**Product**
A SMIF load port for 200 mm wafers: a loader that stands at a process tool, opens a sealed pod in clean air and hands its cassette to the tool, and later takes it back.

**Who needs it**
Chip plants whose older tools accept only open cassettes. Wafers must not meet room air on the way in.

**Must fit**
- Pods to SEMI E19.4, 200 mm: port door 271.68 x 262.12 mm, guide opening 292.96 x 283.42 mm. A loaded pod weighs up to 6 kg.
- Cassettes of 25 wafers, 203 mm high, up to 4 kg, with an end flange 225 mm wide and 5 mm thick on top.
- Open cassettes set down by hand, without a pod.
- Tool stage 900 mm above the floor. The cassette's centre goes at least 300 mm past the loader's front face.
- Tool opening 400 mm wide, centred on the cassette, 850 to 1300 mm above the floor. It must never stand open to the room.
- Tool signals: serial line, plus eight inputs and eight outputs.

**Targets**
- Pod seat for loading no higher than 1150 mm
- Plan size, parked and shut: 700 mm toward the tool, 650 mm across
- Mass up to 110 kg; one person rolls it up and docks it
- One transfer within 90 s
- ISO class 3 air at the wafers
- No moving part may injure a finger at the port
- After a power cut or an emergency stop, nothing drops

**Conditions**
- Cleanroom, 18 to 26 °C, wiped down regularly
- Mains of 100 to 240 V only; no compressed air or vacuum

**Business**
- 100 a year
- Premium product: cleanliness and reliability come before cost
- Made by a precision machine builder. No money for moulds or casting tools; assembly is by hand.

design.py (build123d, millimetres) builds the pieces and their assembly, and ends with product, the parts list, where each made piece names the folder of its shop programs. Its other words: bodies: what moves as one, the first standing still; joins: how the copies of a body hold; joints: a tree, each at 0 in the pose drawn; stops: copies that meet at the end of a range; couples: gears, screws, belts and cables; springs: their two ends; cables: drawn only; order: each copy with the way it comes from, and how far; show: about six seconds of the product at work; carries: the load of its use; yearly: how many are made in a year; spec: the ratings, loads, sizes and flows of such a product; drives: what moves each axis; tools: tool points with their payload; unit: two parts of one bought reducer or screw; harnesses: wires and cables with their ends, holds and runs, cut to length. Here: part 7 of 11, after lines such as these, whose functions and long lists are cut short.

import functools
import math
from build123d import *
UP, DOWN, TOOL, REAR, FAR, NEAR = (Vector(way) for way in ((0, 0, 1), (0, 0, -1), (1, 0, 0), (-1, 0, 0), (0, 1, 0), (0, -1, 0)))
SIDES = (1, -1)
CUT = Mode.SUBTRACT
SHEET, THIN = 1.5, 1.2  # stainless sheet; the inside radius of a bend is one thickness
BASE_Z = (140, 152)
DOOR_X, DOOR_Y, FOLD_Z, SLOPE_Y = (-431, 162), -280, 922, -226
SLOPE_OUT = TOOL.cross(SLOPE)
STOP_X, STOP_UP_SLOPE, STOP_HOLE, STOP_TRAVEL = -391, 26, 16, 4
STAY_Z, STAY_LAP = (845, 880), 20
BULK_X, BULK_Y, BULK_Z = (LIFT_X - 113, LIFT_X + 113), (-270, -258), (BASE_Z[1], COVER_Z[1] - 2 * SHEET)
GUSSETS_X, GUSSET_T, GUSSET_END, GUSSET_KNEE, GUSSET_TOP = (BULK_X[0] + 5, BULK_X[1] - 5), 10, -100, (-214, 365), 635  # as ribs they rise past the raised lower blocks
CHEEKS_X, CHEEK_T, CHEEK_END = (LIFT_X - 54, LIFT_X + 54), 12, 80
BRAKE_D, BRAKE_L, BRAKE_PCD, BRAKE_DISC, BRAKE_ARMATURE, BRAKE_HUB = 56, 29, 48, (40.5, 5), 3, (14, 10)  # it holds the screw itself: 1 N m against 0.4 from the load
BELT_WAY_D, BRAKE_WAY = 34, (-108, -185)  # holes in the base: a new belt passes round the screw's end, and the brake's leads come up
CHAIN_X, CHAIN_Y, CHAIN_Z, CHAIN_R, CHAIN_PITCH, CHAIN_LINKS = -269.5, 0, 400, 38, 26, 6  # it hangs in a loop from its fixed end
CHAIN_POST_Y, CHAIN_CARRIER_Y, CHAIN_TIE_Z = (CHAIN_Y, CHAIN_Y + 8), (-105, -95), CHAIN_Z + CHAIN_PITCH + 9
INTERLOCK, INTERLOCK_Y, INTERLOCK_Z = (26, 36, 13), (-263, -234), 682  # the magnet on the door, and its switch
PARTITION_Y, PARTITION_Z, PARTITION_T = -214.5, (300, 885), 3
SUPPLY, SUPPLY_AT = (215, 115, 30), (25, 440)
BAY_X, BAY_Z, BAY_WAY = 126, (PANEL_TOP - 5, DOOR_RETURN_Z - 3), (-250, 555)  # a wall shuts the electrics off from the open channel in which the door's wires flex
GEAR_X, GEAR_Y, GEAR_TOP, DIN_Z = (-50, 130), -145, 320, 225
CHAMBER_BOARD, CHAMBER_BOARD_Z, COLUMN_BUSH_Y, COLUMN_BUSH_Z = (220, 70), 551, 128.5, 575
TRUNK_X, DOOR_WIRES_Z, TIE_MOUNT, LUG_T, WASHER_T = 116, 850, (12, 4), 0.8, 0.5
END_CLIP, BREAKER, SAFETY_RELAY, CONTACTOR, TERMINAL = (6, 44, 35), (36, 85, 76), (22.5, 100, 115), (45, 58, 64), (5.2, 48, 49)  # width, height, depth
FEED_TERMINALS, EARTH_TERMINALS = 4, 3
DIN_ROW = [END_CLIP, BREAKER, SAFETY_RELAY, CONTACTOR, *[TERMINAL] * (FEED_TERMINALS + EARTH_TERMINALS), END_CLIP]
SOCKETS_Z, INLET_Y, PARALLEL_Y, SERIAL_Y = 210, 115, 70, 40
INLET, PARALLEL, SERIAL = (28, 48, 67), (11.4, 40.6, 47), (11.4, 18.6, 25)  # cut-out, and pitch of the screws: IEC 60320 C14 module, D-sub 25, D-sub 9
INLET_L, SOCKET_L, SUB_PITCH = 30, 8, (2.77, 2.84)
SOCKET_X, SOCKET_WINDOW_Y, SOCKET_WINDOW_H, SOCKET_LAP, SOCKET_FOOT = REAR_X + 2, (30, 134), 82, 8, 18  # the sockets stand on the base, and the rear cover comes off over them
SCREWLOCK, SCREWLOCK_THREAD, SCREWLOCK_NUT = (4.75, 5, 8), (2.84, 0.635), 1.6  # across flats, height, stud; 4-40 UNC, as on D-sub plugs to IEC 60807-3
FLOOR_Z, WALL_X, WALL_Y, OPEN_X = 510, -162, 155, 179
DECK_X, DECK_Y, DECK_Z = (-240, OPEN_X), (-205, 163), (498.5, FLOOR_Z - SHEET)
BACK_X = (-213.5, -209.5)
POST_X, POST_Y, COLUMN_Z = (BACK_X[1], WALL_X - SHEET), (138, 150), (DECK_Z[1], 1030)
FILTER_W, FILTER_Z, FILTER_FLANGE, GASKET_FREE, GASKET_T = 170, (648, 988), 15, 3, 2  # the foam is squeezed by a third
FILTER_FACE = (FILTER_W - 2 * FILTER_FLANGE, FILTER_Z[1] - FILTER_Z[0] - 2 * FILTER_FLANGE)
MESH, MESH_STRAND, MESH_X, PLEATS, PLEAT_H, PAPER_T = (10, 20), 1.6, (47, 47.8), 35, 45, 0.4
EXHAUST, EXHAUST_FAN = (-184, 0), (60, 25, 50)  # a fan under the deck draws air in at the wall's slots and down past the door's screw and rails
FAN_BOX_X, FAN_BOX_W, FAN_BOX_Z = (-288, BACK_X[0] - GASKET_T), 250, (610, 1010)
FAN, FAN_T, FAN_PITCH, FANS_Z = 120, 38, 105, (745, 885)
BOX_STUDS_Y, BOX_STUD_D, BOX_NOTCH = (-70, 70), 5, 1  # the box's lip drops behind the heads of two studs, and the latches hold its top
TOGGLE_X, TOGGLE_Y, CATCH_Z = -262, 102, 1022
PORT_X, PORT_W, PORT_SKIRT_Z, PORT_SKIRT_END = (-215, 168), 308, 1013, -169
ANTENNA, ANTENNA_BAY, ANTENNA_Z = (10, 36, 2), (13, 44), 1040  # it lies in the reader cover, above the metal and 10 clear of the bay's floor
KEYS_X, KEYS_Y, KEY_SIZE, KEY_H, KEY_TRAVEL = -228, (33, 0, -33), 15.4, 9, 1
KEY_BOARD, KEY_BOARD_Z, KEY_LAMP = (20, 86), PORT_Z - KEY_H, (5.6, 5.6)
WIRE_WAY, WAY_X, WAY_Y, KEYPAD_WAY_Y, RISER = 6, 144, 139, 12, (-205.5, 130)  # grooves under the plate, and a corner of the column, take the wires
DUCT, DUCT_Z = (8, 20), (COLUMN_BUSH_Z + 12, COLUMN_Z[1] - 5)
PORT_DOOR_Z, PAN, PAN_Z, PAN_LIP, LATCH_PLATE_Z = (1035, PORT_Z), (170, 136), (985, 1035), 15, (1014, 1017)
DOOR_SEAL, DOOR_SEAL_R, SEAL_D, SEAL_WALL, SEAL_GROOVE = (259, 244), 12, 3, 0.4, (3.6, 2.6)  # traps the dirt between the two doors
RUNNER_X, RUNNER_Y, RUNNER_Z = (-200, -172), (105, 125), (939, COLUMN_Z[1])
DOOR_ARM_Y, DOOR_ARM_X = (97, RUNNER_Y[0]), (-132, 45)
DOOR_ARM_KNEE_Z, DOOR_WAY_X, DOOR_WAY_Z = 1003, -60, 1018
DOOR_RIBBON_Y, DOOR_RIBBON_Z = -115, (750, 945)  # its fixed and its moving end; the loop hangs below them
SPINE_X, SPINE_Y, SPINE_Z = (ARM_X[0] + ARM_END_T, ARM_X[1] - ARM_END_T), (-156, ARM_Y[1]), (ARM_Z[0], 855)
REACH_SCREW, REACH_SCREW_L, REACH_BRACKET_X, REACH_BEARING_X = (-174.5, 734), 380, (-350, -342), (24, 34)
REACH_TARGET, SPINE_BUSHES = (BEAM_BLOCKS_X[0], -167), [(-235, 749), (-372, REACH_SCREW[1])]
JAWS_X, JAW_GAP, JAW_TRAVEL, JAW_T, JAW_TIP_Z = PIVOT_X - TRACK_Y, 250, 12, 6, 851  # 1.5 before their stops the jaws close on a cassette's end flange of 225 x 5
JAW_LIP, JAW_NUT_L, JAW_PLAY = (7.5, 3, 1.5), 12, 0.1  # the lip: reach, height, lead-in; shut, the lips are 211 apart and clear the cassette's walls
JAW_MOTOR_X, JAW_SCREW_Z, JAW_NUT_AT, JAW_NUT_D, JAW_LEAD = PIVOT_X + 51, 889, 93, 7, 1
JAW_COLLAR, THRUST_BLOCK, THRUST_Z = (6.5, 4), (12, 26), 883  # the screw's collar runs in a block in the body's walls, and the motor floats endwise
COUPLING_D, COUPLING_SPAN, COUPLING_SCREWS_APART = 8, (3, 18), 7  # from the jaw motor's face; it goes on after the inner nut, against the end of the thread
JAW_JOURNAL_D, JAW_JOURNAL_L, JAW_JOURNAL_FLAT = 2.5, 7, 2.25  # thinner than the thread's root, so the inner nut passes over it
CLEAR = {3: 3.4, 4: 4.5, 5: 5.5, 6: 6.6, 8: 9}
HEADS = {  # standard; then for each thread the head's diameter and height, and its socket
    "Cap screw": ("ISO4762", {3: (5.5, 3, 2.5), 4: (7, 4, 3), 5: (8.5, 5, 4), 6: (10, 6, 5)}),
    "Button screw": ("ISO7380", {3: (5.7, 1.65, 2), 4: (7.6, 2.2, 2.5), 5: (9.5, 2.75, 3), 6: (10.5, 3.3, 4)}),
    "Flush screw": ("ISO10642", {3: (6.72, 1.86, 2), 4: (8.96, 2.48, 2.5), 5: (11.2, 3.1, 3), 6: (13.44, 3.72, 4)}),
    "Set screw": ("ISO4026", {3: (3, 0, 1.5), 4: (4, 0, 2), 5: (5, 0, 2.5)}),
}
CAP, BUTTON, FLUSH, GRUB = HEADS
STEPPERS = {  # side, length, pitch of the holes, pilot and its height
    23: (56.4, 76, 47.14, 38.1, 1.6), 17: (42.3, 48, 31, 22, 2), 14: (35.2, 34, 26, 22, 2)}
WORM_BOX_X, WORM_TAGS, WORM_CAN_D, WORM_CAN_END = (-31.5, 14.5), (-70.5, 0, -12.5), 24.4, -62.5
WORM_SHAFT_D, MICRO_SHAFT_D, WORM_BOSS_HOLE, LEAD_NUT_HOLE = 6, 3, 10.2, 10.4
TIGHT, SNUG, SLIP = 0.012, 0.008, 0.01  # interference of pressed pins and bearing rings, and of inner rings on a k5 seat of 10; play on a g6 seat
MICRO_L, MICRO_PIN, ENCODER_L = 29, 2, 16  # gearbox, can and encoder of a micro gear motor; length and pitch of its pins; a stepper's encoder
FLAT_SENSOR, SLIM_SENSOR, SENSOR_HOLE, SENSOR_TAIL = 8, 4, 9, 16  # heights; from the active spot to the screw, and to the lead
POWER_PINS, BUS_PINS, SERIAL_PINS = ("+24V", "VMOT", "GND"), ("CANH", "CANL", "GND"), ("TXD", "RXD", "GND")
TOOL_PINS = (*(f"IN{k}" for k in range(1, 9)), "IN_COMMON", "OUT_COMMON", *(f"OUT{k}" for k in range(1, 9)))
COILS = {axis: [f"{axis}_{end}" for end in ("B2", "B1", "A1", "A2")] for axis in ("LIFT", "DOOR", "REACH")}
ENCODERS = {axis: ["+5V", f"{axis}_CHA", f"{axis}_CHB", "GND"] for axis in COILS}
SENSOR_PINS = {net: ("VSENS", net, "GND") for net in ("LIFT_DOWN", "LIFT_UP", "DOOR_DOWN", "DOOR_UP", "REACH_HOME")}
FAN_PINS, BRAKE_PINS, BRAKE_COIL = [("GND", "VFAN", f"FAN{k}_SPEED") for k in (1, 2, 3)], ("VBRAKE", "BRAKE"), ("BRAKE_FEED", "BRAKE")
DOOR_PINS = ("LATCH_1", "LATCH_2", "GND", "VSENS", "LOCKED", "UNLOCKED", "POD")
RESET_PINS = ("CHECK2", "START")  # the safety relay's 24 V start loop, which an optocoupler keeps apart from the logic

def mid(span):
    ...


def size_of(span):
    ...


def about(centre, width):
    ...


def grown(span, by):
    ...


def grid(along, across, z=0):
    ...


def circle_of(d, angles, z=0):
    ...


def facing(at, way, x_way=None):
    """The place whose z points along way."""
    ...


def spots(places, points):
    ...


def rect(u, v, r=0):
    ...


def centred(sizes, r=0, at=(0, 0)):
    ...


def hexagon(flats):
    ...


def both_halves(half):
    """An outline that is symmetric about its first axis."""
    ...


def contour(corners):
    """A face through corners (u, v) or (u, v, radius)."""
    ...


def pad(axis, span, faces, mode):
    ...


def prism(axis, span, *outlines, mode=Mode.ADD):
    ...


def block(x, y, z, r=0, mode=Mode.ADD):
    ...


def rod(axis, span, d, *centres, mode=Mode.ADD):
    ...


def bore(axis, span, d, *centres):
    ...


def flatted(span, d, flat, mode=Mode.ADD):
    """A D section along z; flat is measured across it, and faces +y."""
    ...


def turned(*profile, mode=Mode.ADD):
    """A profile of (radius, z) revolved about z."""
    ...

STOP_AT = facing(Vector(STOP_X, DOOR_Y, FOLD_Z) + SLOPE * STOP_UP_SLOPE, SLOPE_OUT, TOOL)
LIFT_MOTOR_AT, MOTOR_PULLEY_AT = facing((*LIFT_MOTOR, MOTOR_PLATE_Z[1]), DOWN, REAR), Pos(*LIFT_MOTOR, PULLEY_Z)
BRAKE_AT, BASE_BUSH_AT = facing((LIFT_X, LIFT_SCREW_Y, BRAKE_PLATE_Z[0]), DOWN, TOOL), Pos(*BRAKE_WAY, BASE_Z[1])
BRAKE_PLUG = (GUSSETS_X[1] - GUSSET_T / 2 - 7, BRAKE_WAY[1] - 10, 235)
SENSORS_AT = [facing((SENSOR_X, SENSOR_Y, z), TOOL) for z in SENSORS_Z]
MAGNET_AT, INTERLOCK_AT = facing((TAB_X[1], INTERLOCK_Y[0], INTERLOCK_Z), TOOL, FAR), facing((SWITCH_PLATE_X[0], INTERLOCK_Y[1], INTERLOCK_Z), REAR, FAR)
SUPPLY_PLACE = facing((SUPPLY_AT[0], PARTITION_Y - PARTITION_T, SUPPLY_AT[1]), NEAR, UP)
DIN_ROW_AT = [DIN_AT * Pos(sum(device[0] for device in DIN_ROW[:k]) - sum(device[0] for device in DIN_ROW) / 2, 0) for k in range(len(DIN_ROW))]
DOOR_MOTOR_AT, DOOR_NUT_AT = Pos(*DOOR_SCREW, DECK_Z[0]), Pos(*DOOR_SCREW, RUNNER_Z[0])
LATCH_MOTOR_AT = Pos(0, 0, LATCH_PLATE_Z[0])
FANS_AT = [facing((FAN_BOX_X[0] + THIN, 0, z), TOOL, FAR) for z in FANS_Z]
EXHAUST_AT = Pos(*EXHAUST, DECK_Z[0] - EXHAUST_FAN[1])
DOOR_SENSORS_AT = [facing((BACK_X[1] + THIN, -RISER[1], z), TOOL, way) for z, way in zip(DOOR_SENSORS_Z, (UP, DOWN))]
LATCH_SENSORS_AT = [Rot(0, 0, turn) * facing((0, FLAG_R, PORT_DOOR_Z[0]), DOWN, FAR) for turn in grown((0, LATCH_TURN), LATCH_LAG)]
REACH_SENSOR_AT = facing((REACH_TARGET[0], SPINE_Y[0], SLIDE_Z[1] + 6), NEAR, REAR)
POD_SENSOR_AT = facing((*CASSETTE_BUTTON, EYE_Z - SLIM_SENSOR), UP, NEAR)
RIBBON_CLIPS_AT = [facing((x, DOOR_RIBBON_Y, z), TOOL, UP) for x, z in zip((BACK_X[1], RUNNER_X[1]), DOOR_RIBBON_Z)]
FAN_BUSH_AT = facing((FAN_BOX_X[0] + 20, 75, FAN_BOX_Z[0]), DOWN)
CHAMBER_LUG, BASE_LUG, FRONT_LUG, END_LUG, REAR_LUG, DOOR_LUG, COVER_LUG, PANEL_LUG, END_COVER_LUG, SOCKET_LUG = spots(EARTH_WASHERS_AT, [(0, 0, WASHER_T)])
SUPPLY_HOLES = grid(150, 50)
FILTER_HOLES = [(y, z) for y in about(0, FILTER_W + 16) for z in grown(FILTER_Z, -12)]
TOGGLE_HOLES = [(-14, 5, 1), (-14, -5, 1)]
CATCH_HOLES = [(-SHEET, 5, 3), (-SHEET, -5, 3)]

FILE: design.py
def make_micro_motor():
    with BuildPart() as case:
        rod("z", (-MICRO_L, -9), 12)
        block((-6, 6), (-5, 5), (-MICRO_L, -9), mode=Mode.INTERSECT)
        for z in ((-9, -8), (-1.5, 0)):
            block((-6, 6), (-5, 5), z)
        rod("z", (-8, -1.5), 2, (4.9, -3.9), (-4.9, 3.9))
        rod("z", (-8, -5), 5.8, (-1.8, -1.8))
        rod("z", (0, 0.8), 4)
        prism("z", (-MICRO_L - MICRO_PIN, -MICRO_L), *[centred((0.6, 0.6), at=(k * MICRO_PIN, 0)) for k in range(-2, 3)])  # terminals, in the encoder's cap
        bore("z", (-1.5, 0.8), 3.06)
        bore("z", (-1.5, 0), 1.6, (-4.5, 0), (4.5, 0))
    return case.part


def make_micro_shaft():
    with BuildPart() as shaft:
        rod("z", (-4.5, 1), MICRO_SHAFT_D)
        flatted((1, 10), MICRO_SHAFT_D, 2.5)
        with BuildSketch(Plane.XY.offset(-4.5)):
            Circle(3.3)
            with PolarLocations(3.5, 22):
                Rectangle(0.9, 0.5)  # teeth of the last gear
        extrude(amount=2.8)
    return shaft.part


def make_jaw_screw():
    shoulder = COUPLING_SPAN[1]
    with BuildPart() as screw:  # each nut is run on from its own end
        flatted((shoulder - JAW_JOURNAL_L, shoulder), JAW_JOURNAL_D - SLIP, JAW_JOURNAL_FLAT)
        rod("z", (shoulder, JAWS_X + JAW_NUT_AT + 9 - JAW_MOTOR_X), 4)
        rod("z", about(JAWS_X - JAW_MOTOR_X, JAW_COLLAR[1]), JAW_COLLAR[0])
    return screw.part


def make_jaw_nut():
    body = about(0, JAW_NUT_L)
    with BuildPart() as nut:  # the flange draws the jaw shut, the knurl takes the torque
        rod("z", body, JAW_NUT_D + 0.1)
        bore("z", body, 0.6, *circle_of(JAW_NUT_D + 0.1, range(0, 360, 20)))
        rod("z", (body[1], body[1] + 1), JAW_NUT_D + 2)
        bore("z", grown(body, 1), 4)
    return nut.part


def make_sheave_screw():
    foot, head = -2, 1.9
    with BuildPart() as screw:
        turned((0, foot - 8), (2, foot - 8), (2, foot), (2.5, foot), (2.5, head), (4.5, head), (4.5, head + 1.5), (0, head + 1.5))
        prism("z", (head - 0.5, head + 1.5), hexagon(2.5), mode=CUT)
    return screw.part


def make_box_stud():
    head, r = GASKET_T + THIN, BOX_STUD_D / 2
    with BuildPart() as screw:
        turned((0, -4), (2, -4), (2, 0), (r, 0), (r, head), (4.5, head), (4.5, head + 1.5), (0, head + 1.5))
        prism("z", (head - 0.5, head + 1.5), hexagon(2.5), mode=CUT)
    return screw.part


@functools.cache
def make_flat_sensor(high, side_looking=False):
    """Its active spot lies on z, and its lead leaves toward +x."""
    with BuildPart() as case:
        block((-4, SENSOR_TAIL), (-4, 4), (0, high), 0.8)
        bore("z", (0, high), 3.2, (SENSOR_HOLE, 0))
        if high == FLAT_SENSOR:
            bore("z", (high - 3.2, high), 5.8, (SENSOR_HOLE, 0))
        elif not side_looking:
            with Locations((SENSOR_HOLE, 0, high)):
                CounterSinkHole(1.6, HEADS[FLUSH][1][3][0] / 2, high, 90)
        if side_looking:
            bore("y", (-4, -3.8), 3, (0, high / 2))
        else:
            bore("z", (high - 0.2, high), 5)
    return case.part


def make_door_seal():
    with BuildPart() as seal:
        with BuildSketch(Plane.XZ):
            with Locations((DOOR_SEAL[0] / 2, 0)):
                Circle(SEAL_D / 2)
                Circle(SEAL_D / 2 - SEAL_WALL, mode=CUT)
        sweep(path=contour(centred(DOOR_SEAL, DOOR_SEAL_R)).outer_wire())
        bore("x", (DOOR_SEAL[0] / 2 - SEAL_D, DOOR_SEAL[0] / 2), 1)  # vent
    return seal.part


def make_tag_antenna():
    with BuildPart() as case:  # a coil on a flat ferrite bar, potted
        prism("z", (0, ANTENNA[2]), centred(ANTENNA, 2))
        chamfer(case.edges().group_by(Axis.Z)[-1], 0.5)
    return case.part


def make_reflector():
    with BuildPart() as foil:
        prism("z", (0, 0.5), centred((16, 8), 1))
    return foil.part


@functools.cache
def make_cable_bush(hole, clear, length):
    inside, r, rim = clear / 2, hole / 2 + 0.05, hole / 10
    with BuildPart() as bush:
        turned((inside, -length, 0.2 * rim), (r - 0.4 * rim, -length), (r, 0.5 - length), (r, 0), (r + rim, 0), (r + rim, 1.2 * rim, 0.6 * rim), (inside, 1.2 * rim, 0.8 * rim))
    return bush.part


def make_wire_duct():
    with BuildPart() as duct:
        prism("z", (0, size_of(DUCT_Z)), centred(DUCT, 1))
        prism("z", (0, size_of(DUCT_Z)), centred([side - 1.6 for side in DUCT], 0.5), mode=CUT)
    return duct.part


def make_ribbon_clip():
    with BuildPart() as clip:
        prism("z", (0, 3), centred((12, 14), 1))
        block((-6, 6), about(0, 8.4), (0.9, 1.7), mode=CUT)
    return clip.part


@functools.cache
def make_tie_mount():
    side, high = TIE_MOUNT
    with BuildPart() as mount:
        prism("z", (0, 1.2), centred((side, side), 1))
        prism("z", (0, high), centred((7, 5)))
        block((-2, 2), about(0, side), (1.2, high - 1.2), mode=CUT)
    return mount.part


def make_earth_stud():
    with BuildPart() as pin:
        turned((0, 0), (6, 0), (6, 1), (2, 1), (2, 7.6), (1.6, 8), (0, 8))
    return pin.part


def make_toothed_washer():
    """Under an earth lug; its teeth bite through the anodising."""
    with BuildPart() as washer:
        rod("z", (0, WASHER_T), 8)
        bore("z", (0, WASHER_T), 4.3)
        with PolarLocations(4, 8):
            Box(2, 1, 4 * WASHER_T, mode=CUT)
    return washer.part


def make_filter():
    deep, high = WALL_X - FAN_BOX_X[1], size_of(FILTER_Z)
    with BuildPart() as frame:
        block((0, deep), about(0, FILTER_W), about(0, high))
        block((-2, 0), about(0, FILTER_W + 2 * FILTER_FLANGE), about(0, high + 2 * FILTER_FLANGE))
        prism("x", (-2, deep), centred(FILTER_FACE), mode=CUT)
        bore("x", (-2, 0), CLEAR[4], *[(y, z - mid(FILTER_Z)) for y, z in FILTER_HOLES])
    return frame.part


def make_filter_pack():
    (wide, high), t = FILTER_FACE, PAPER_T
    pitch = (wide - t) / PLEATS
    crease, ups, downs = PLEAT_H * t / pitch, [], []
    for k in range(2 * PLEATS + 1):
        y = (t - wide + k * pitch) / 2
        outside, inside, tip, root = (downs, ups, PLEAT_H, PLEAT_H - crease) if k % 2 else (ups, downs, 0, crease)
        outside += [(tip, y - t / 2), (tip, y + t / 2)]
        inside += [(root, y)] * (0 < k < 2 * PLEATS)
    with BuildPart() as pack:
        prism("z", about(0, high), ups + downs[::-1])
    return pack.part


def make_filter_guard():
    """Expanded metal over the clean face."""
    (wide, high), (a, b) = FILTER_FACE, (size / 2 for size in MESH)
    columns, rows, share = int(wide / 2 / a) - 1, int(high / 2 / b) - 1, 1 - MESH_STRAND / MESH[0]
    centres = [(i * a, j * b) for i in range(-columns, columns + 1) for j in range(-rows, rows + 1) if (i + j) % 2]
    diamond = contour([(share * a, 0), (0, share * b), (-share * a, 0), (0, -share * b)]).outer_wire()
    with BuildPart() as guard:
        pad("x", MESH_X, [Face(contour(centred(FILTER_FACE)).outer_wire(), [Pos(*centre) * diamond for centre in centres])], Mode.ADD)
    return guard.part


def make_fan_frame(side, thick, pitch):
    with BuildPart() as frame:
        prism("z", (0, thick), centred((side, side), side / 20))
        bore("z", (0, thick), side - 4)
        for sizes in ((side - 2, side / 24), (side / 24, side - 2)):
            prism("z", (0, 3), centred(sizes))
        turned((0, 0), (side / 5, 0), (side / 5, 4), (4, 4), (4, thick - 12), (0, thick - 12))
        bore("z", (0, thick), CLEAR[4], *grid(pitch, pitch))
    return frame.part


def make_fan_rotor(side, thick):
    with BuildPart() as rotor:
        for k in range(7):
            with Locations(Rot(0, 0, 360 * k / 7) * Pos(side / 3 - 3, 0, thick / 2 + 1) * Rot(50, 0, 0)):
                Box(0.3 * side, side / 4, 1.5)
        rod("z", (4.1, thick - 3), 0.4 * side)
        bore("z", (4.1, thick - 11.9), 8.1)
    return rotor.part


def make_toggle_latch():
    reach, high = PORT_X[0] - TOGGLE_X - 3, CATCH_Z - FAN_BOX_Z[1] - 3.5
    with BuildPart() as latch:
        block((-19, 24), (-9, 9), (0, 1), 2)
        for y in ((-6.5, -5.5), (5.5, 6.5)):
            prism("y", y, [(-8, 1), (22, 1), (28, 8), (26, 11), (-8, 7)])
        prism("y", (-5.5, 5.5), [(-8, 6), (22, 9.5), (22, 10.5), (-8, 7)])
        prism("y", (-4, 4), [(20, 9.3), (reach - 1.5, high + 0.5), (reach - 1.5, high - 3), (reach, high - 3), (reach, high + 2, 2), (20, 10.8)])
        rod("y", (-7.5, 7.5), 2.5, (24, 8))
        bore("z", (0, 1), CLEAR[3], *TOGGLE_HOLES)
    return latch.part


def make_latch_catch():
    with BuildPart() as catch:
        block((-SHEET, 0), (-9, 9), (-8.5, 7))
        prism("y", (-5, 5), [(0, -8.5), (0, -7), (-4.5, -7), (-4.5, -3.5), (-6, -3.5), (-6, -8.5)])
        bore("x", (-SHEET, 0), CLEAR[3], *[hole[1:] for hole in CATCH_HOLES])
    return catch.part


def make_key_switch():
    with BuildPart() as body:
        prism("z", (0, KEY_H - 0.2), centred((KEY_SIZE, KEY_SIZE), 0.8))
        bore("z", (4 - KEY_TRAVEL, KEY_H), 11.7)
        bore("z", (5, KEY_H), 2.6, KEY_LAMP)
    return body.part


def make_key_cap():
    with BuildPart() as cap:
        turned((0, 4), (5.8, 4), (5.8, KEY_H + 2, 0.8), (0, KEY_H + 2))
    return cap.part


def make_key_lamp():
    with BuildPart() as lamp:
        turned((0, 5), (1.3, 5), (1.3, KEY_H + 0.8, 1.2), (0, KEY_H + 0.8))
    return lamp.part


def make_power_supply():
    end, top, clamps = -SUPPLY[0] / 2, SUPPLY[2], [9.5 * k - 3 for k in range(-4, 6)]
    with BuildPart() as supply:
        prism("z", (0, top), centred(SUPPLY))
        prism("z", (16, top), *[rect((end, end + 17), about(y, 8)) for y in clamps], mode=CUT)  # terminals between barriers
        rod("z", (16, 18.5), 7, *[(end + 7, y) for y in clamps])
        prism("z", (top - 1, top), *[centred((40, 4), at=(x, y)) for x in (-50, 5, 60) for y in range(-45, 46, 10)], mode=CUT)  # vents
        bore("z", (0, 4), 4, *SUPPLY_HOLES)
    return supply.part


def make_terminal_cover():
    end, top = -SUPPLY[0] / 2, SUPPLY[2]
    with BuildPart() as cover:
        prism("y", about(0, SUPPLY[1] - 12), [(end - 1, 16), (end, 16), (end, top), (end + 19, top), (end + 19, top + 1), (end - 1, top + 1)])
    return cover.part


def make_din_rail():  # EN 60715, 35 x 7.5
    half = [(13.5, 0), (13.5, 6.5), (17.5, 6.5), (17.5, 7.5), (12.5, 7.5), (12.5, 1)]
    with BuildPart() as rail:
        prism("x", about(0, size_of(GEAR_X)), half + [(-y, z) for y, z in reversed(half)])
        bore("z", (0, 1), CLEAR[4], (-82, 0), (82, 0))
    return rail.part


@functools.cache
def din_device(width, high, deep, poles=0, lever=False):
    """Its lips take the flanges of the rail."""
    half = [(high / 2, 2), (high / 2, 0.7 * deep), (min(22.5, 0.35 * high), 0.7 * deep), (min(22.5, 0.35 * high), deep)]
    foot = [(16, 2), (16, 6.5), (17.5, 6.5), (17.5, 7.5)]
    with BuildPart() as device:
        prism("x", (0, width), half + [(-y, z) for y, z in reversed(half)])
        prism("x", (0, width), foot + [(-y, z) for y, z in reversed(foot)], mode=CUT)
        for k in range(poles):  # wells of the clamps' screws
            bore("z", (0.7 * deep - 5, 0.7 * deep), min(5.5, width / poles - 1.6), *[((k + 0.5) * width / poles, side * 0.425 * high) for side in SIDES])
        if lever:
            prism("x", (2, width - 2), [(-7, deep), (7, deep), (11, deep + 6, 1), (7, deep + 8, 1)])
    return device.part


def socket_body(sizes, deep):
    wide, high, pitch = sizes
    prism("z", (0, SHEET), centred((wide + 2, pitch + 7), 2))
    prism("z", (-deep, 0), centred((wide - 1, high - 2), 2))
    bore("z", (0, SHEET), CLEAR[3], (0, pitch / 2), (0, -pitch / 2))


def make_mains_inlet():
    with BuildPart() as inlet:
        socket_body(INLET, INLET_L)
        prism("z", (0, 4), centred(INLET, 2))
        prism("z", (-13, 4), [(-12.25, 21.5, 2), (12.25, 21.5, 2), (12.25, 10), (7.25, 5), (-7.25, 5), (-12.25, 10)], mode=CUT)  # IEC 60320 C14
        for at, tip in (((-7, 15), -1), ((7, 15), -1), ((0, 11), 2)):
            prism("z", (-13, tip), centred((2, 4), at=at))
        prism("z", (4, 5), centred((24, 8), 1, (0, -1.5)))  # fuse drawer
        prism("y", (-20, -9), [(-8, 4), (8, 4), (8, 8), (0, 5.5), (-8, 5)])  # rocker
    return inlet.part


def make_d_socket(sizes, pins):
    (pitch, rows), long = SUB_PITCH, pins // 2 + 1
    half = (long - 1) * pitch / 2 + 3
    with BuildPart() as socket:
        socket_body(sizes, SOCKET_L)
        prism("z", (0, 7), both_halves([(-4, half, 2.5), (4, half - 1.4, 2.5)]))
        bore("z", (2, 7), 1.1, *[(side * rows / 2, (k - (count - 1) / 2) * pitch) for side, count in zip(SIDES, (long - 1, long)) for k in range(count)])
    return socket.part


def make_screwlock():
    (flats, high, stud), d = SCREWLOCK, SCREWLOCK_THREAD[0]
    with BuildPart() as post:
        prism("z", (0, high), hexagon(flats))
        rod("z", (-stud, 0), d)
        bore("z", (1, high), d)
    return post.part


def make_screwlock_nut():
    with BuildPart() as nut:
        prism("z", (0, SCREWLOCK_NUT), hexagon(SCREWLOCK[0]))
        bore("z", (0, SCREWLOCK_NUT), SCREWLOCK_THREAD[0])
    return nut.part


# Wiring

TIE_MOUNTS = []  # host and place
WIRE_COLOURS = {"L": "brown", "N": "blue", "PE": "green-yellow", "+24V": "red", "VMOT": "orange", "VBRAKE": "orange", "BRAKE_FEED": "orange", "VFAN": "red", "+5V": "red", "VSENS": "brown", "GND": "black"}
CORE_COLOURS = ("white", "brown", "green", "yellow", "grey", "pink", "blue", "red", "black", "violet")
MAINS_WIRE, POWER_WIRE, MOTOR_WIRE, SIGNAL_WIRE, FINE_WIRE = "1 mm2 600 V", "1 mm2 flex", "AWG24", "AWG26", "AWG28 PTFE"


class Harness:
    """Ends, holds, runs and wires of a harness that is laid after a step. Each end lists the net on each of its pins."""

    def __init__(self, name, after):
        self.entry = {"name": name, "after": after, "ends": {}, "holds": {}, "runs": [], "wires": [], "cables": []}
        self.free, self.nets, self.cores, self.later = {}, {}, (), {}

    def then(self, after):
        """The ends and holds that follow are fitted after this step."""
        self.later = {"after": after}

    def plug(self, name, board, number, nets, **more):
        self.entry["ends"][name], self.free[name] = {"board": f"{board} board-1", "ref": f"J{number}", **self.later, **more}, list(nets)

    def end(self, name, on, by, at, out, nets, row=None, **more):
        self.entry["ends"][name] = {"on": on, "by": by, "at": list(at), "out": list(out), **({"row": list(row)} if row else {}), **self.later, **more}
        self.free[name], self.nets[name] = list(nets), list(nets)

    def sensor(self, net, on, place, high=FLAT_SENSOR, feed="VSENS", **more):
        by, pins = ("lead", {}) if high == FLAT_SENSOR else ("solder", {"row": Plane(place).y_dir, "pitch": 2})
        self.end(net, on, by, (place * Pos(SENSOR_TAIL, 0, high / 2)).position, Plane(place).x_dir, (feed, net, "GND"), **pins, **more)

    def clamps(self, name, on, k, out, nets, pitch, tier=0.5):
        """A row of screw clamps on the top or the bottom of the k-th device on the rail."""
        wide, high, deep = DIN_ROW[k]
        self.end(name, on, "ferrule", (DIN_ROW_AT[k] * Pos(wide / 2, out.Z * high / 2, tier * deep)).position, out, nets, TOOL, pitch=pitch)

    def contactor(self, name, pole, out, net):
        """Each pole has a clamp above and one below: poles 1 to 3 are the main contacts, 4 is the break contact and 5 the coil."""
        wide, high, deep = CONTACTOR
        self.end(name, "Contactor-1", "ferrule", (DIN_ROW_AT[3] * Pos((pole - 0.5) * wide / 5, out.Z * high / 2, deep / 2)).position, out, [net], TOOL)

    def terminal(self, name, k, out, net):
        self.clamps(name, f"Terminal-{k}" if k <= FEED_TERMINALS else f"Earth terminal-{k - FEED_TERMINALS}", k + 3, out, [net], 5)

    def split(self, name, on, at, along, nets):
        """Here a ribbon or a cable is parted into its cores."""
        self.entry["ends"][name] = {"on": on, "by": "strip", "at": list(at), "along": list(along), "row": list(FAR), **self.later}
        self.free[name], self.cores = list(nets), nets

    def fork(self, name, at, along):
        self.entry["holds"][name] = {"at": list(at), "along": list(along)}

    def hold(self, name, at, along, **how):
        self.entry["holds"][name] = {"at": list(at), "along": list(along), **self.later, **how}
        return name

    def place(self, hold):
        return Vector(self.entry["holds"][hold]["at"])

    def tapes(self, name, on, along, *points, by="tape"):
        return [self.hold(f"{name}{k}", at, along, by=by, on=on) for k, at in enumerate(points)]

    def ties(self, name, host, normal, along, bundle, *points):
        names = []
        for k, at in enumerate(points):
            TIE_MOUNTS.append((host, facing(at, normal, along)))
            names.append(self.hold(f"{name}{k}", Vector(at) + normal * (TIE_MOUNT[1] + bundle / 2), along, tie=f"Tie mount-{len(TIE_MOUNTS)}"))
        return names

    def run(self, *via, **more):
        """Names, with the free length and the points between them. Without a length, the wires are pulled straight from point to point."""
        known, stops, way = self.entry["holds"] | self.entry["ends"], [k for k, item in enumerate(via) if isinstance(item, str)], [via[0]]
        for a, b in zip(stops, stops[1:]):
            leg = [list(item) if isinstance(item, tuple) else item for item in via[a + 1:b]]
            if all(isinstance(item, list) for item in leg):
                corners = [known[via[a]]["at"], *leg, known[via[b]]["at"]]
                leg.insert(0, round(sum(map(math.dist, corners, corners[1:])) + 0.1, 1))
            way += [*leg, via[b]]
        self.entry["runs"].append({"via": way, **more} if more else way)

    def sleeve(self, *via, **more):
        self.run(*via, cover="sleeve", **more)

    def branches(self, hold, sleeved=False, **lengths):
        for name, length in lengths.items():
            (self.sleeve if sleeved else self.run)(hold, length, name)

    def pin(self, name, net):
        """Takes the first free pin of the net, or shares a core."""
        if net not in self.free[name]:
            return self.cores.index(net) + 1
        k = self.free[name].index(net)
        self.free[name][k] = None
        return k + 1

    def link(self, start, end, wire, amps, *nets):
        """Wires for these nets, or for all that are free at the end."""
        for net in nets or [net for net in self.free[end] if net]:
            colour = WIRE_COLOURS.get(net.removesuffix("_FUSED"), "white")
            self.entry["wires"].append([net, f"{start}.{self.pin(start, net)}", f"{end}.{self.pin(end, net)}", f"{wire} {colour}", amps])

    def loop(self, net, wire, amps, *ends):
        """Carries a net on from each end's terminal to the next one's."""
        pins = [self.nets[name].index(net) for name in ends]
        for start, end, first, second in zip(ends, ends[1:], pins, pins[1:]):
            self.free[end][second] = None
            self.entry["wires"].append([net, f"{start}.{first + 1}", f"{end}.{second + 1}", f"{wire} {WIRE_COLOURS[net]}", amps])

    def cable(self, kind, start, end, amps):
        """With a core for each free pin at the end."""
        colours, kept = ("grey",) if "ribbon" in kind else CORE_COLOURS, list(self.free[start])
        cores = [[net, str(self.pin(start, net)), str(k + 1), colours[k % len(colours)], amps] for k, net in enumerate(self.free[end]) if net]
        self.entry["cables"].append({"kind": kind, "from": start, "to": end, "cores": cores})
        if self.entry["ends"][start].get("by") == "strip":  # its cores go on
            self.free[start] = kept


def mains_harness():
    """The inlet's earth goes to the earth terminals, and from them to the base and the rear cover."""
    h, floor = Harness("Mains", "@mains gear"), BASE_Z[1]
    h.end("inlet", "Mains inlet-1", "spade 4.8", (SOCKET_X + INLET_L, INLET_Y, SOCKETS_Z), TOOL, ("L", "PE", "N"), FAR, pitch=9)
    h.end("base", "Base plate-1", "ring M4", BASE_LUG, FAR, ["PE"], UP)
    h.end("cover", "Earth stud-2", "ring M4", COVER_LUG, DOWN, ["PE"], NEAR)
    h.clamps("breaker", "Circuit breaker-1", 1, DOWN, ("L", "N"), 18)
    for k in (5, 6, 7):
        h.terminal(f"t{k}", k, DOWN, "PE")
    h.ties("far", "Base plate-1", UP, TOOL, 6, (-205, 92, floor), (-100, 92, floor))
    h.ties("rib", "Base plate-1", UP, NEAR, 6, (-58, 40, floor), (-58, -85, floor))
    h.ties("gear", "Base plate-1", UP, TOOL, 4, (40, -175, floor))
    h.fork("fork", (-38, -172, floor + 6), TOOL)
    h.sleeve("inlet", 130, "far0", "far1", 78, "rib0", "rib1", 100, (-57, -155, floor + 6), "fork")
    h.run("cover", 150, "far0")
    h.run("fork", 40, "breaker")
    h.run("fork", 80, "gear0")
    h.branches("gear0", t5=80, t7=90)
    h.run("t6", 75, "base")
    h.link("inlet", "breaker", MAINS_WIRE, 2.5)
    for start, end in (("inlet", "t5"), ("t6", "base"), ("t7", "cover")):
        h.link(start, end, MAINS_WIRE, 0)
    return h


def earth_lead(cover, k, lug, base_lug, way):
    """From a fixed cover's stud to a screw of its own in the base."""
    h = Harness(f"{cover} earth", f"@{cover.lower()}")
    h.end("base", "Base plate-1", "ring M4", base_lug, way, ["PE"], UP)
    h.end("cover", f"Earth stud-{k}", "ring M4", lug, DOWN, ["PE"], -way)
    h.run("base", round(1.3 * (lug - base_lug).length), "cover")
    h.link("base", "cover", MAINS_WIRE, 0)
    return h


def supply_harness():
    """From the breaker to the supply, and its 24 V to the devices on the rail."""
    h = Harness("Supply", "@partition")
    for name, across_it, nets in (("ac", 35, ("L_FUSED", "N_FUSED", "PE")), ("dc", -30, ("+24V", "+24V", "GND"))):
        h.end(name, "Power supply-1", "ferrule", (SUPPLY_PLACE * Pos(-SUPPLY[0] / 2, across_it, 12)).position, DOWN, nets, TOOL, pitch=9.5)
    h.clamps("breaker", "Circuit breaker-1", 1, UP, ("L_FUSED", "N_FUSED"), 18)
    h.contactor("contactor", 1, UP, "+24V")
    for name, k, net in (("plus", 1, "+24V"), ("minus", 3, "GND"), ("earth", 5, "PE")):
        h.terminal(name, k, UP, net)
    h.fork("left", (-8, -215, 291), FAR)
    h.fork("right", (62, -205, 285), FAR)
    h.run("ac", 42, "left", 40, "breaker")
    h.run("left", 145, (45, -180, 295), "earth")
    h.run("dc", 53, "right")
    h.branches("right", contactor=51, plus=52, minus=57)
    h.link("ac", "breaker", MAINS_WIRE, 2.5)
    h.link("ac", "earth", MAINS_WIRE, 0)
    for name, amps in (("contactor", 5), ("plus", 1.7), ("minus", 6.7)):
        h.link("dc", name, POWER_WIRE, amps)
    return h


def relay_harness():
    """The safety relay works the contactor, whose break contact begins the relay's start loop."""
    h = Harness("Relay", "@mains gear")
    h.clamps("relay", "Safety relay-1", 2, DOWN, ("+24V", "+24V", "GND", "CHECK1"), 5, 0.6)
    h.contactor("check", 4, DOWN, "CHECK1")
    h.contactor("coil", 5, DOWN, "GND")
    for k, net in enumerate(("+24V", "+24V", "GND", "GND"), 1):
        h.terminal(f"t{k}", k, DOWN, net)
        h.link("relay" if k < 4 else "coil", f"t{k}", POWER_WIRE, 0.2)
    h.link("relay", "check", POWER_WIRE, 0.2)
    h.ties("base", "Base plate-1", UP, TOOL, 6, (48, -222, BASE_Z[1]))
    h.fork("fork", (72, -208, BASE_Z[1] + 12), FAR)
    h.run("relay", 38, "base0", 31, "fork")
    h.branches("fork", check=45, coil=43, t1=55, t2=55, t3=55, t4=57)
    return h


def coil_harness():
    """From the relay's make contact to the top of the contactor's coil."""
    h = Harness("Coil", "@mains gear")
    h.clamps("relay", "Safety relay-1", 2, UP, ["COIL"], 5, 0.65)
    h.contactor("coil", 5, UP, "COIL")
    h.run("relay", 95, "coil")
    h.link("relay", "coil", POWER_WIRE, 0.2)
    return h

def brake_harness():
    """The brake's leads come up through the base to a plug, so it comes off for a change of belt."""
    h = Harness("Brake", "@mains gear")
    h.end("coil", "Lift brake-1", "lead", (BRAKE_AT * Pos(0, -BRAKE_D / 2, BRAKE_L / 2)).position, FAR, BRAKE_COIL)
    h.end("plug", "Gusset-2", "JST SM 2", BRAKE_PLUG, DOWN, BRAKE_COIL, FAR, mates="Cabinet.coil", fitted_in_place=True)
    h.ties("rise", "Gusset-2", REAR, DOWN, 4, (GUSSETS_X[1] - GUSSET_T / 2, BRAKE_PLUG[1], 185))
    h.sleeve("coil", 145, (*BRAKE_WAY, mid(BASE_Z)), "rise0", 40, "plug")
    h.link("coil", "plug", MOTOR_WIRE, 0.4)
    return h


def cabinet_harness():
    h, floor, edge, skin = Harness("Cabinet", "@mains gear"), BASE_Z[1], BULK_X[0], DOOR_Y + SHEET

    # From the mains gear over the base to the lift, the sockets and the sensors
    h.clamps("relay", "Safety relay-1", 2, UP, ("S11", "S12", "S21", "S22"), 5, 0.3)
    h.clamps("contact", "Safety relay-1", 2, UP, ("VBRAKE", "BRAKE_FEED", "START"), 5, 0.5)
    h.contactor("load", 1, DOWN, "VMOT")
    h.contactor("check", 4, UP, "CHECK2")
    for k, net in ((2, "+24V"), (4, "GND"), (6, "PE"), (7, "PE")):
        h.terminal(f"t{k}", k, UP, net)
    h.end("motor", "Lift motor-1", "lead", (LIFT_MOTOR_AT * Pos(0, STEPPERS[23][0] / 2, -62)).position, FAR, (*COILS["LIFT"], *ENCODERS["LIFT"]))
    h.end("coil", "Gusset-2", "JST SM 2", BRAKE_PLUG, UP, BRAKE_COIL, FAR, mates="Brake.plug")
    h.end("parallel", "Parallel socket-1", "solder", (SOCKET_X + SOCKET_L, PARALLEL_Y, SOCKETS_Z), TOOL, TOOL_PINS, UP, pitch=1.4)
    h.end("rs232", "Serial socket-1", "solder", (SOCKET_X + SOCKET_L, SERIAL_Y, SOCKETS_Z), TOOL, (None, "TXD", "RXD", None, "GND"), UP, pitch=2.8)
    for k, net in enumerate(("LIFT_DOWN", "LIFT_UP")):
        h.end(net, f"Lift sensor-{k + 1}", "M8 4", (SENSORS_AT[k] * Pos(0, 0, -50)).position, REAR, ("VSENS", net, "GND", None), exit=list(DOWN))  # IEC 60947-5-2: break output on pin 2
    h.end("interlock", "Door interlock-1", "lead", (INTERLOCK_AT * Pos(0, INTERLOCK[1] / 2, INTERLOCK[2] / 2)).position, DOWN, ("STOP1", "S12", "STOP2", "S22"))
    gear = h.ties("gear", "Gear bracket-1", NEAR, REAR, 16, *[(x, GEAR_Y - PARTITION_T, GEAR_TOP - 10) for x in (85, 35, -35)])
    h.ties("down", "Gear bracket-1", NEAR, DOWN, 3, (GEAR_X[0] + 7, GEAR_Y - PARTITION_T, DIN_Z + 45))
    h.ties("under", "Gear bracket-1", NEAR, TOOL, 3, (GEAR_X[0] + 35, GEAR_Y - PARTITION_T, BASE_Z[1] + 15))
    base = h.ties("base", "Base plate-1", UP, REAR, 15, (-125, -92, floor), (-215, -92, floor))
    h.ties("rear", "Base plate-1", UP, FAR, 11, (-242, -30, floor))
    h.ties("sockets", "Base plate-1", UP, FAR, 9, (-242, 18, floor))
    h.ties("drop", "Gusset-2", REAR, DOWN, 15, (GUSSETS_X[1] - GUSSET_T / 2, -160, 232))
    h.ties("end", "Base plate-1", UP, NEAR, 6, (-320, -125, floor), (-320, -175, floor))
    h.ties("gusset", "Gusset-1", REAR, UP, 5, (edge, -222, 235))
    bulkhead = h.ties("bulkhead", "Bulkhead-1", REAR, UP, 5, *[(edge, mid(BULK_Y), z) for z in (350, 475, 600)])
    h.run(*gear, 108, "drop0", 125, *base, 81, "rear0", cover="braid")
    h.sleeve("base0", 128, "motor")
    h.sleeve("drop0", 60, "coil")
    h.sleeve("base1", 135, (-300, -85, floor + 6), "end0", "end1", 110, "gusset0", 132, (edge - 6, -224, 290), *bulkhead)
    h.run(bulkhead[-1], 148, "LIFT_UP")
    h.run("end1", 145, "LIFT_DOWN")
    h.sleeve(bulkhead[-1], 75, "interlock")
    h.run("rear0", 49, "sockets0")
    h.branches("sockets0", parallel=136, rs232=124)

    # Up the chain's post, and through the chain to the chamber
    post = h.ties("post", "Chain post-1", FAR, UP, 8, *[(CHAIN_X, CHAIN_POST_Y[1], z) for z in (270, 350)])
    h.ties("turn", "Chain post-1", FAR, UP.rotate(Axis.Y, -60), 8, (CHAIN_X - 12, CHAIN_POST_Y[1], CHAIN_TIE_Z - 10))
    h.ties("fixed", "Chain post-1", NEAR, DOWN, 9, (CHAIN_X, CHAIN_POST_Y[0], CHAIN_TIE_Z))
    h.ties("moving", "Chain carrier-1", FAR, DOWN, 9, (CHAIN_X, CHAIN_CARRIER_Y[1], CHAIN_TIE_Z))
    h.then("Chamber board-1")
    h.plug("chamber_feed", "Chamber", 1, POWER_PINS)
    h.plug("chamber_bus", "Chamber", 2, BUS_PINS)
    h.end("chamber_earth", "Back plate-1", "ring M4", CHAMBER_LUG, DOWN, ["PE"], REAR)
    h.run("rear0", 150, (-250, 20, 200), *post, 82, "turn0", 142, (CHAIN_X - 33, 25, 450), (CHAIN_X - 29, 21, 474), (CHAIN_X - 16, 8, 483), (CHAIN_X - 3, -5, 473), "fixed0", cover="braid")
    h.run("fixed0", round(2 * (CHAIN_TIE_Z - CHAIN_Z + CHAIN_LINKS * CHAIN_PITCH) + math.pi * CHAIN_R), "moving0", chain=True)
    h.sleeve("moving0", 110, "chamber_feed")
    h.run("moving0", 115, "chamber_bus")
    h.run("moving0", 135, (DECK_X[0] - 12, -112, DECK_Z[1]), "chamber_earth")

    # Down the partition, and under it to the mains gear
    h.then("@partition")
    plugs = (("power", POWER_PINS), ("feed", POWER_PINS), ("brake", BRAKE_PINS), ("encoder", ENCODERS["LIFT"]), ("bus", BUS_PINS),
             ("down", SENSOR_PINS["LIFT_DOWN"]), ("up", SENSOR_PINS["LIFT_UP"]), ("serial", SERIAL_PINS), ("tool", TOOL_PINS), ("coils", COILS["LIFT"]), ("reset", RESET_PINS))
    for k, (name, nets) in enumerate(plugs, 1):
        h.plug(name, "Controller", k, nets, keyed="by the length of its branch")
    trunk = h.ties("trunk", "Partition-1", NEAR, DOWN, 15, *[(TRUNK_X, PARTITION_Y - PARTITION_T, z) for z in (712, 665, 600, 470, 345)])
    h.ties("top", "Partition-1", NEAR, UP, 5.5, (TRUNK_X, PARTITION_Y - PARTITION_T, 765))
    h.split("jacket", "Partition-1", h.place("top0") + UP * 12, UP, TOOL_PINS)
    h.run("trunk0", 54, "top0", "jacket", 66, "tool")
    h.run(*trunk, 143, (TRUNK_X - 3, PARTITION_Y, 285), (TRUNK_X - 4, -180, 292), "gear0", cover="braid")
    h.branches("trunk0", serial=116, up=88, down=78)
    h.branches("trunk1", brake=60, reset=95, bus=120)
    h.branches("trunk2", encoder=140, coils=120)
    h.branches("trunk2", sleeved=True, feed=80, power=70)
    h.branches("gear0", t2=70, t4=70, t6=70, t7=75, check=70)
    h.branches("gear1", relay=50, contact=70)
    h.run("gear2", 48, "down0", 150, "under0", 75, "load")
    h.then("@bay wall")
    h.ties("channel", "Bay wall-1", TOOL, UP, 5, (BAY_X + SHEET, BAY_WAY[0], BAY_WAY[1] + 55))

    # Along the hinge to the service door
    h.then("@service door")
    tabs = ("S11", "STOP1", "S21", "STOP2")
    h.end("stop", "Emergency stop-1", "spade 2.8", (STOP_AT * Pos(0, 0, -28)).position, -SLOPE_OUT, tabs, fitted_in_place=True,
          pins={str(k): list(at) for k, at in enumerate(spots([STOP_AT], grid(7, 7, -28)), 1)})
    h.end("door_earth", "Earth stud-1", "ring M4", DOOR_LUG, UP, ["PE"], FAR, fitted_in_place=True)
    h.ties("hinge", "Service door-1", FAR, REAR, 4, (115, skin, DOOR_WIRES_Z))
    door = h.tapes("door", "Service door-1", REAR, *[(x, skin + 2.1, DOOR_WIRES_Z) for x in range(40, -361, -100)])
    h.tapes("stay", "Service door-1", UP, (STOP_X, skin + 2.1, STAY_Z[1] + 5))
    h.sleeve("trunk2", 145, (BAY_X, *BAY_WAY), "channel0", 285, (135, -266, 750), (135, -262, 800), "hinge0", 76, *door, 55, "stay0", 60, "stop")
    h.run("hinge0", 44, "door_earth")

    for name, amps, net in zip(("t2", "load", "t4"), (1.5, 5, 6.5), POWER_PINS):
        h.link("power", name, POWER_WIRE, amps, net)
    h.link("feed", "chamber_feed", POWER_WIRE, 3)
    h.link("t6", "chamber_earth", POWER_WIRE, 0)
    h.link("t7", "door_earth", POWER_WIRE, 0)
    h.cable("4x0.34 cable", "motor", "coils", 2)
    for start, end, net, amps in (("brake", "contact", "VBRAKE", 0.4), ("contact", "coil", "BRAKE_FEED", 0.4), ("coil", "brake", "BRAKE", 0.4),
                                  ("check", "reset", "CHECK2", 0.03), ("reset", "contact", "START", 0.03)):
        h.link(start, end, MOTOR_WIRE, amps, net)
    h.link("relay", "stop", MOTOR_WIRE, 0.05, "S11", "S21")
    h.link("interlock", "stop", MOTOR_WIRE, 0.05)
    h.link("relay", "interlock", MOTOR_WIRE, 0.05)
    for kind, start, end in (("3x0.14 screened twisted robot", "bus", "chamber_bus"), ("3x0.14 screened", "serial", "rs232"), ("18x0.08", "jacket", "parallel"),
                             ("4x0.08 screened twisted", "motor", "encoder"), ("3x0.08", "down", "LIFT_DOWN"), ("3x0.08", "up", "LIFT_UP")):
        h.cable(f"{kind} cable", start, end, 0.05)
    h.link("jacket", "tool", FINE_WIRE, 0.05)
    return h


def door_motor_harness():
    h, nets = Harness("Door motor", "Chamber board-1"), COILS["DOOR"] + ENCODERS["DOOR"]
    h.plug("board", "Chamber", 11, nets)
    h.end("motor", "Door motor-1", "lead", (DOOR_MOTOR_AT * Pos(-STEPPERS[17][0] / 2, 0, -40)).position, REAR, nets)
    h.ties("edge", "Deck-1", REAR, DOWN, 5, (DECK_X[0], 100, mid(DECK_Z)))
    h.run("board", 102, "edge0", 70, "motor")
    h.cable("8x0.14 cable", "board", "motor", 1.2)
    return h


def fan_harness():
    h = Harness("Fans", "Fan-2")
    for k, place in enumerate(FANS_AT):
        h.end(f"fan{k}", f"Fan-{k + 1}", "lead", (place * Pos(FAN / 2, -35, 6)).position, FAR, FAN_PINS[k])
    wall = h.ties("wall", "Fan box-1", TOOL, DOWN, 3, *spots(FANS_AT, [(85, -70, 0)]))
    h.fork("fork", FAN_BUSH_AT.position + DOWN * 10, DOWN)
    h.sleeve(*wall[::-1], 80, "fork")
    h.then("@fan box")
    for k, nets in enumerate(FAN_PINS[:len(FANS_AT)]):
        h.plug(f"plug{k}", "Chamber", 8 + k, nets, fitted_in_place=True, keyed="either serves")
        h.sleeve(f"fan{k}", 50, wall[k])
        h.run("fork", 170, (-275, 20 + 8 * k, 535), f"plug{k}")  # the box lifts out over the rear cover before it is unplugged
        h.link(f"plug{k}", f"fan{k}", SIGNAL_WIRE, 0.52)
    return h


def exhaust_harness():
    h, (side, thick, _) = Harness("Exhaust", "Chamber board-1"), EXHAUST_FAN
    h.plug("board", "Chamber", 13, FAN_PINS[2])
    h.end("fan", "Exhaust fan-1", "lead", (EXHAUST_AT * Pos(0, side / 2, thick - 6)).position, FAR, FAN_PINS[2])
    h.ties("under", "Deck-1", DOWN, REAR, 3, (DECK_X[0] + 18, CHEEK_END + 7, DECK_Z[0]))
    h.ties("edge", "Deck-1", REAR, UP, 3, (DECK_X[0], CHEEK_END - 10, mid(DECK_Z)))
    h.sleeve("fan", 80, "under0", 36, "edge0", 90, "board")
    h.link("board", "fan", SIGNAL_WIRE, 0.1)
    return h


def door_harness():
    """Up a corner of the column, round a hanging loop to the carriage, and along the near arm into the pan."""
    h, (x, y), (fixed, moving) = Harness("Port door", "Cable bush-1"), (BACK_X[1] + 1.8, -RISER[1]), RIBBON_CLIPS_AT
    for k, (net, place) in enumerate(zip(("DOOR_DOWN", "DOOR_UP"), DOOR_SENSORS_AT), 1):
        h.sensor(net, f"End sensor-{k}", place)
    corner = h.ties("corner", "Back plate-1", TOOL, UP, 3, *[(BACK_X[1], y, z) for z in range(COLUMN_BUSH_Z + 20, 1000, 75)])
    h.split("low", "Back plate-1", (fixed * Pos(16, 0, 1.3)).position, DOWN, DOOR_PINS)
    h.hold("fixed", (fixed * Pos(-5, 0, 1.3)).position, DOWN, by="Ribbon clip-1", row=list(FAR))
    h.then("Ribbon clip-2")
    h.hold("moving", (moving * Pos(-5, 0, 1.3)).position, DOWN, by="Ribbon clip-2", row=list(FAR))
    h.split("high", "Door carriage-2", (moving * Pos(50, 0, 1.7)).position, UP, DOOR_PINS)
    arm = h.tapes("arm", "Near door arm-1", TOOL, *[(at, 1.4 - DOOR_ARM_Y[1], DOOR_WAY_Z) for at in (WALL_X + 4, DOOR_WAY_X - 22)])
    h.then("Chamber board-1")
    for k, (name, nets) in enumerate((("down", SENSOR_PINS["DOOR_DOWN"]), ("up", SENSOR_PINS["DOOR_UP"]), ("board", DOOR_PINS)), 3):
        h.plug(name, "Chamber", k, nets, fitted_in_place=True, keyed="by the length of its branch")
    h.fork("fork", (BACK_X[0] - 22, y + 8, COLUMN_BUSH_Z), FAR)
    h.fork("inside", (BACK_X[1], -COLUMN_BUSH_Y, COLUMN_BUSH_Z), TOOL)
    h.then("@port door")
    for k, (net, place) in enumerate(zip(("LOCKED", "UNLOCKED"), LATCH_SENSORS_AT), 3):
        h.sensor(net, f"End sensor-{k}", place, fitted_in_place=True)
    h.sensor("POD", "Presence sensor-1", POD_SENSOR_AT, SLIM_SENSOR)
    h.end("motor", "Worm motor tags-1", "solder", (LATCH_MOTOR_AT * Pos(*WORM_TAGS)).position, REAR, DOOR_PINS[:2], FAR, pitch=16)
    door = h.tapes("door", "Port door-1", FAR, *[(DOOR_WAY_X, at, PORT_DOOR_Z[0] - 1.7) for at in (-45, 30)])
    h.branches("fork", down=32, up=45, board=60)
    h.run("fork", 28, "inside", 24, corner[0])
    h.sleeve(*corner, 33, "DOOR_UP")
    h.run("inside", 32, "DOOR_DOWN")
    h.run(corner[2], 63, (x, y, 780), (x, DOOR_RIBBON_Y, 780), "low", dressed=True)
    h.run("low", "fixed", 305, (mid(POST_X), DOOR_RIBBON_Y, 704), "moving", "high")
    h.run("high", 42, (RUNNER_X[1] + 1.7, DOOR_RIBBON_Y, DOOR_WAY_Z), (RUNNER_X[1] + 5, 1.4 - DOOR_ARM_Y[1], DOOR_WAY_Z), arm[0], dressed=True)
    h.sleeve(*arm, 85, (DOOR_WAY_X - 4, -mid(DOOR_ARM_Y), DOOR_WAY_Z), *door, 75, (-20, 48, 1030), "LOCKED")
    h.sleeve("door1", 140, (10, 50, 1024), (32, 35, 1020), "POD")
    h.branches("door0", sleeved=True, UNLOCKED=60, motor=70)
    h.cable("ribbon 8-way 1.0 pitch", "low", "high", 0.3)
    for start, end in (("low", "board"), ("high", "motor"), ("high", "LOCKED"), ("high", "UNLOCKED"), ("high", "POD"), ("down", "DOOR_DOWN"), ("up", "DOOR_UP")):
        h.link(start, end, FINE_WIRE, 0.3)
    return h


def reach_motor_harness():
    h, nets, (x, z) = Harness("Reach motor", "@reach drive"), COILS["REACH"] + ENCODERS["REACH"], SPINE_BUSHES[1]
    h.plug("board", "Chamber", 12, nets, fitted_in_place=True)
    h.end("motor", "Reach motor-1", "lead", (x, REACH_SCREW[0] + STEPPERS[14][0] / 2, z), FAR, nets)
    spine = h.ties("spine", "Arm spine-1", FAR, TOOL, 5, *[(at, SPINE_Y[1], SPINE_Z[0] + 8) for at in (-324, -305)])
    h.run("motor", 64, *spine, 265, (-265, -135, 620), (-255, -90, 592), "board")
    h.cable("8x0.14 cable", "board", "motor", 0.7)
    return h


def reach_sensor_harness():
    h = Harness("Reach sensor", "End sensor-5")
    h.plug("board", "Chamber", 7, SENSOR_PINS["REACH_HOME"], fitted_in_place=True)
    h.sensor("REACH_HOME", "End sensor-5", REACH_SENSOR_AT)
    spine = h.ties("spine", "Arm spine-1", FAR, DOWN, 3, (-345, SPINE_Y[1], 830), (-280, SPINE_Y[1], 740))
    h.ties("column", "Near post-1", NEAR, DOWN, 3, (POST_X[0] + 8, -POST_Y[1], 655))
    h.ties("back", "Back plate-1", REAR, FAR, 3, (BACK_X[0], -140, 592))
    h.run("REACH_HOME", 68, (-345, mid(SPINE_Y), SPINE_Z[1] + 5), spine[0], 120, spine[1], 130, (-245, -150, 695), "column0", 80, "back0", 125, "board")
    h.cable("3x0.08 cable", "board", "REACH_HOME", 0.05)
    return h
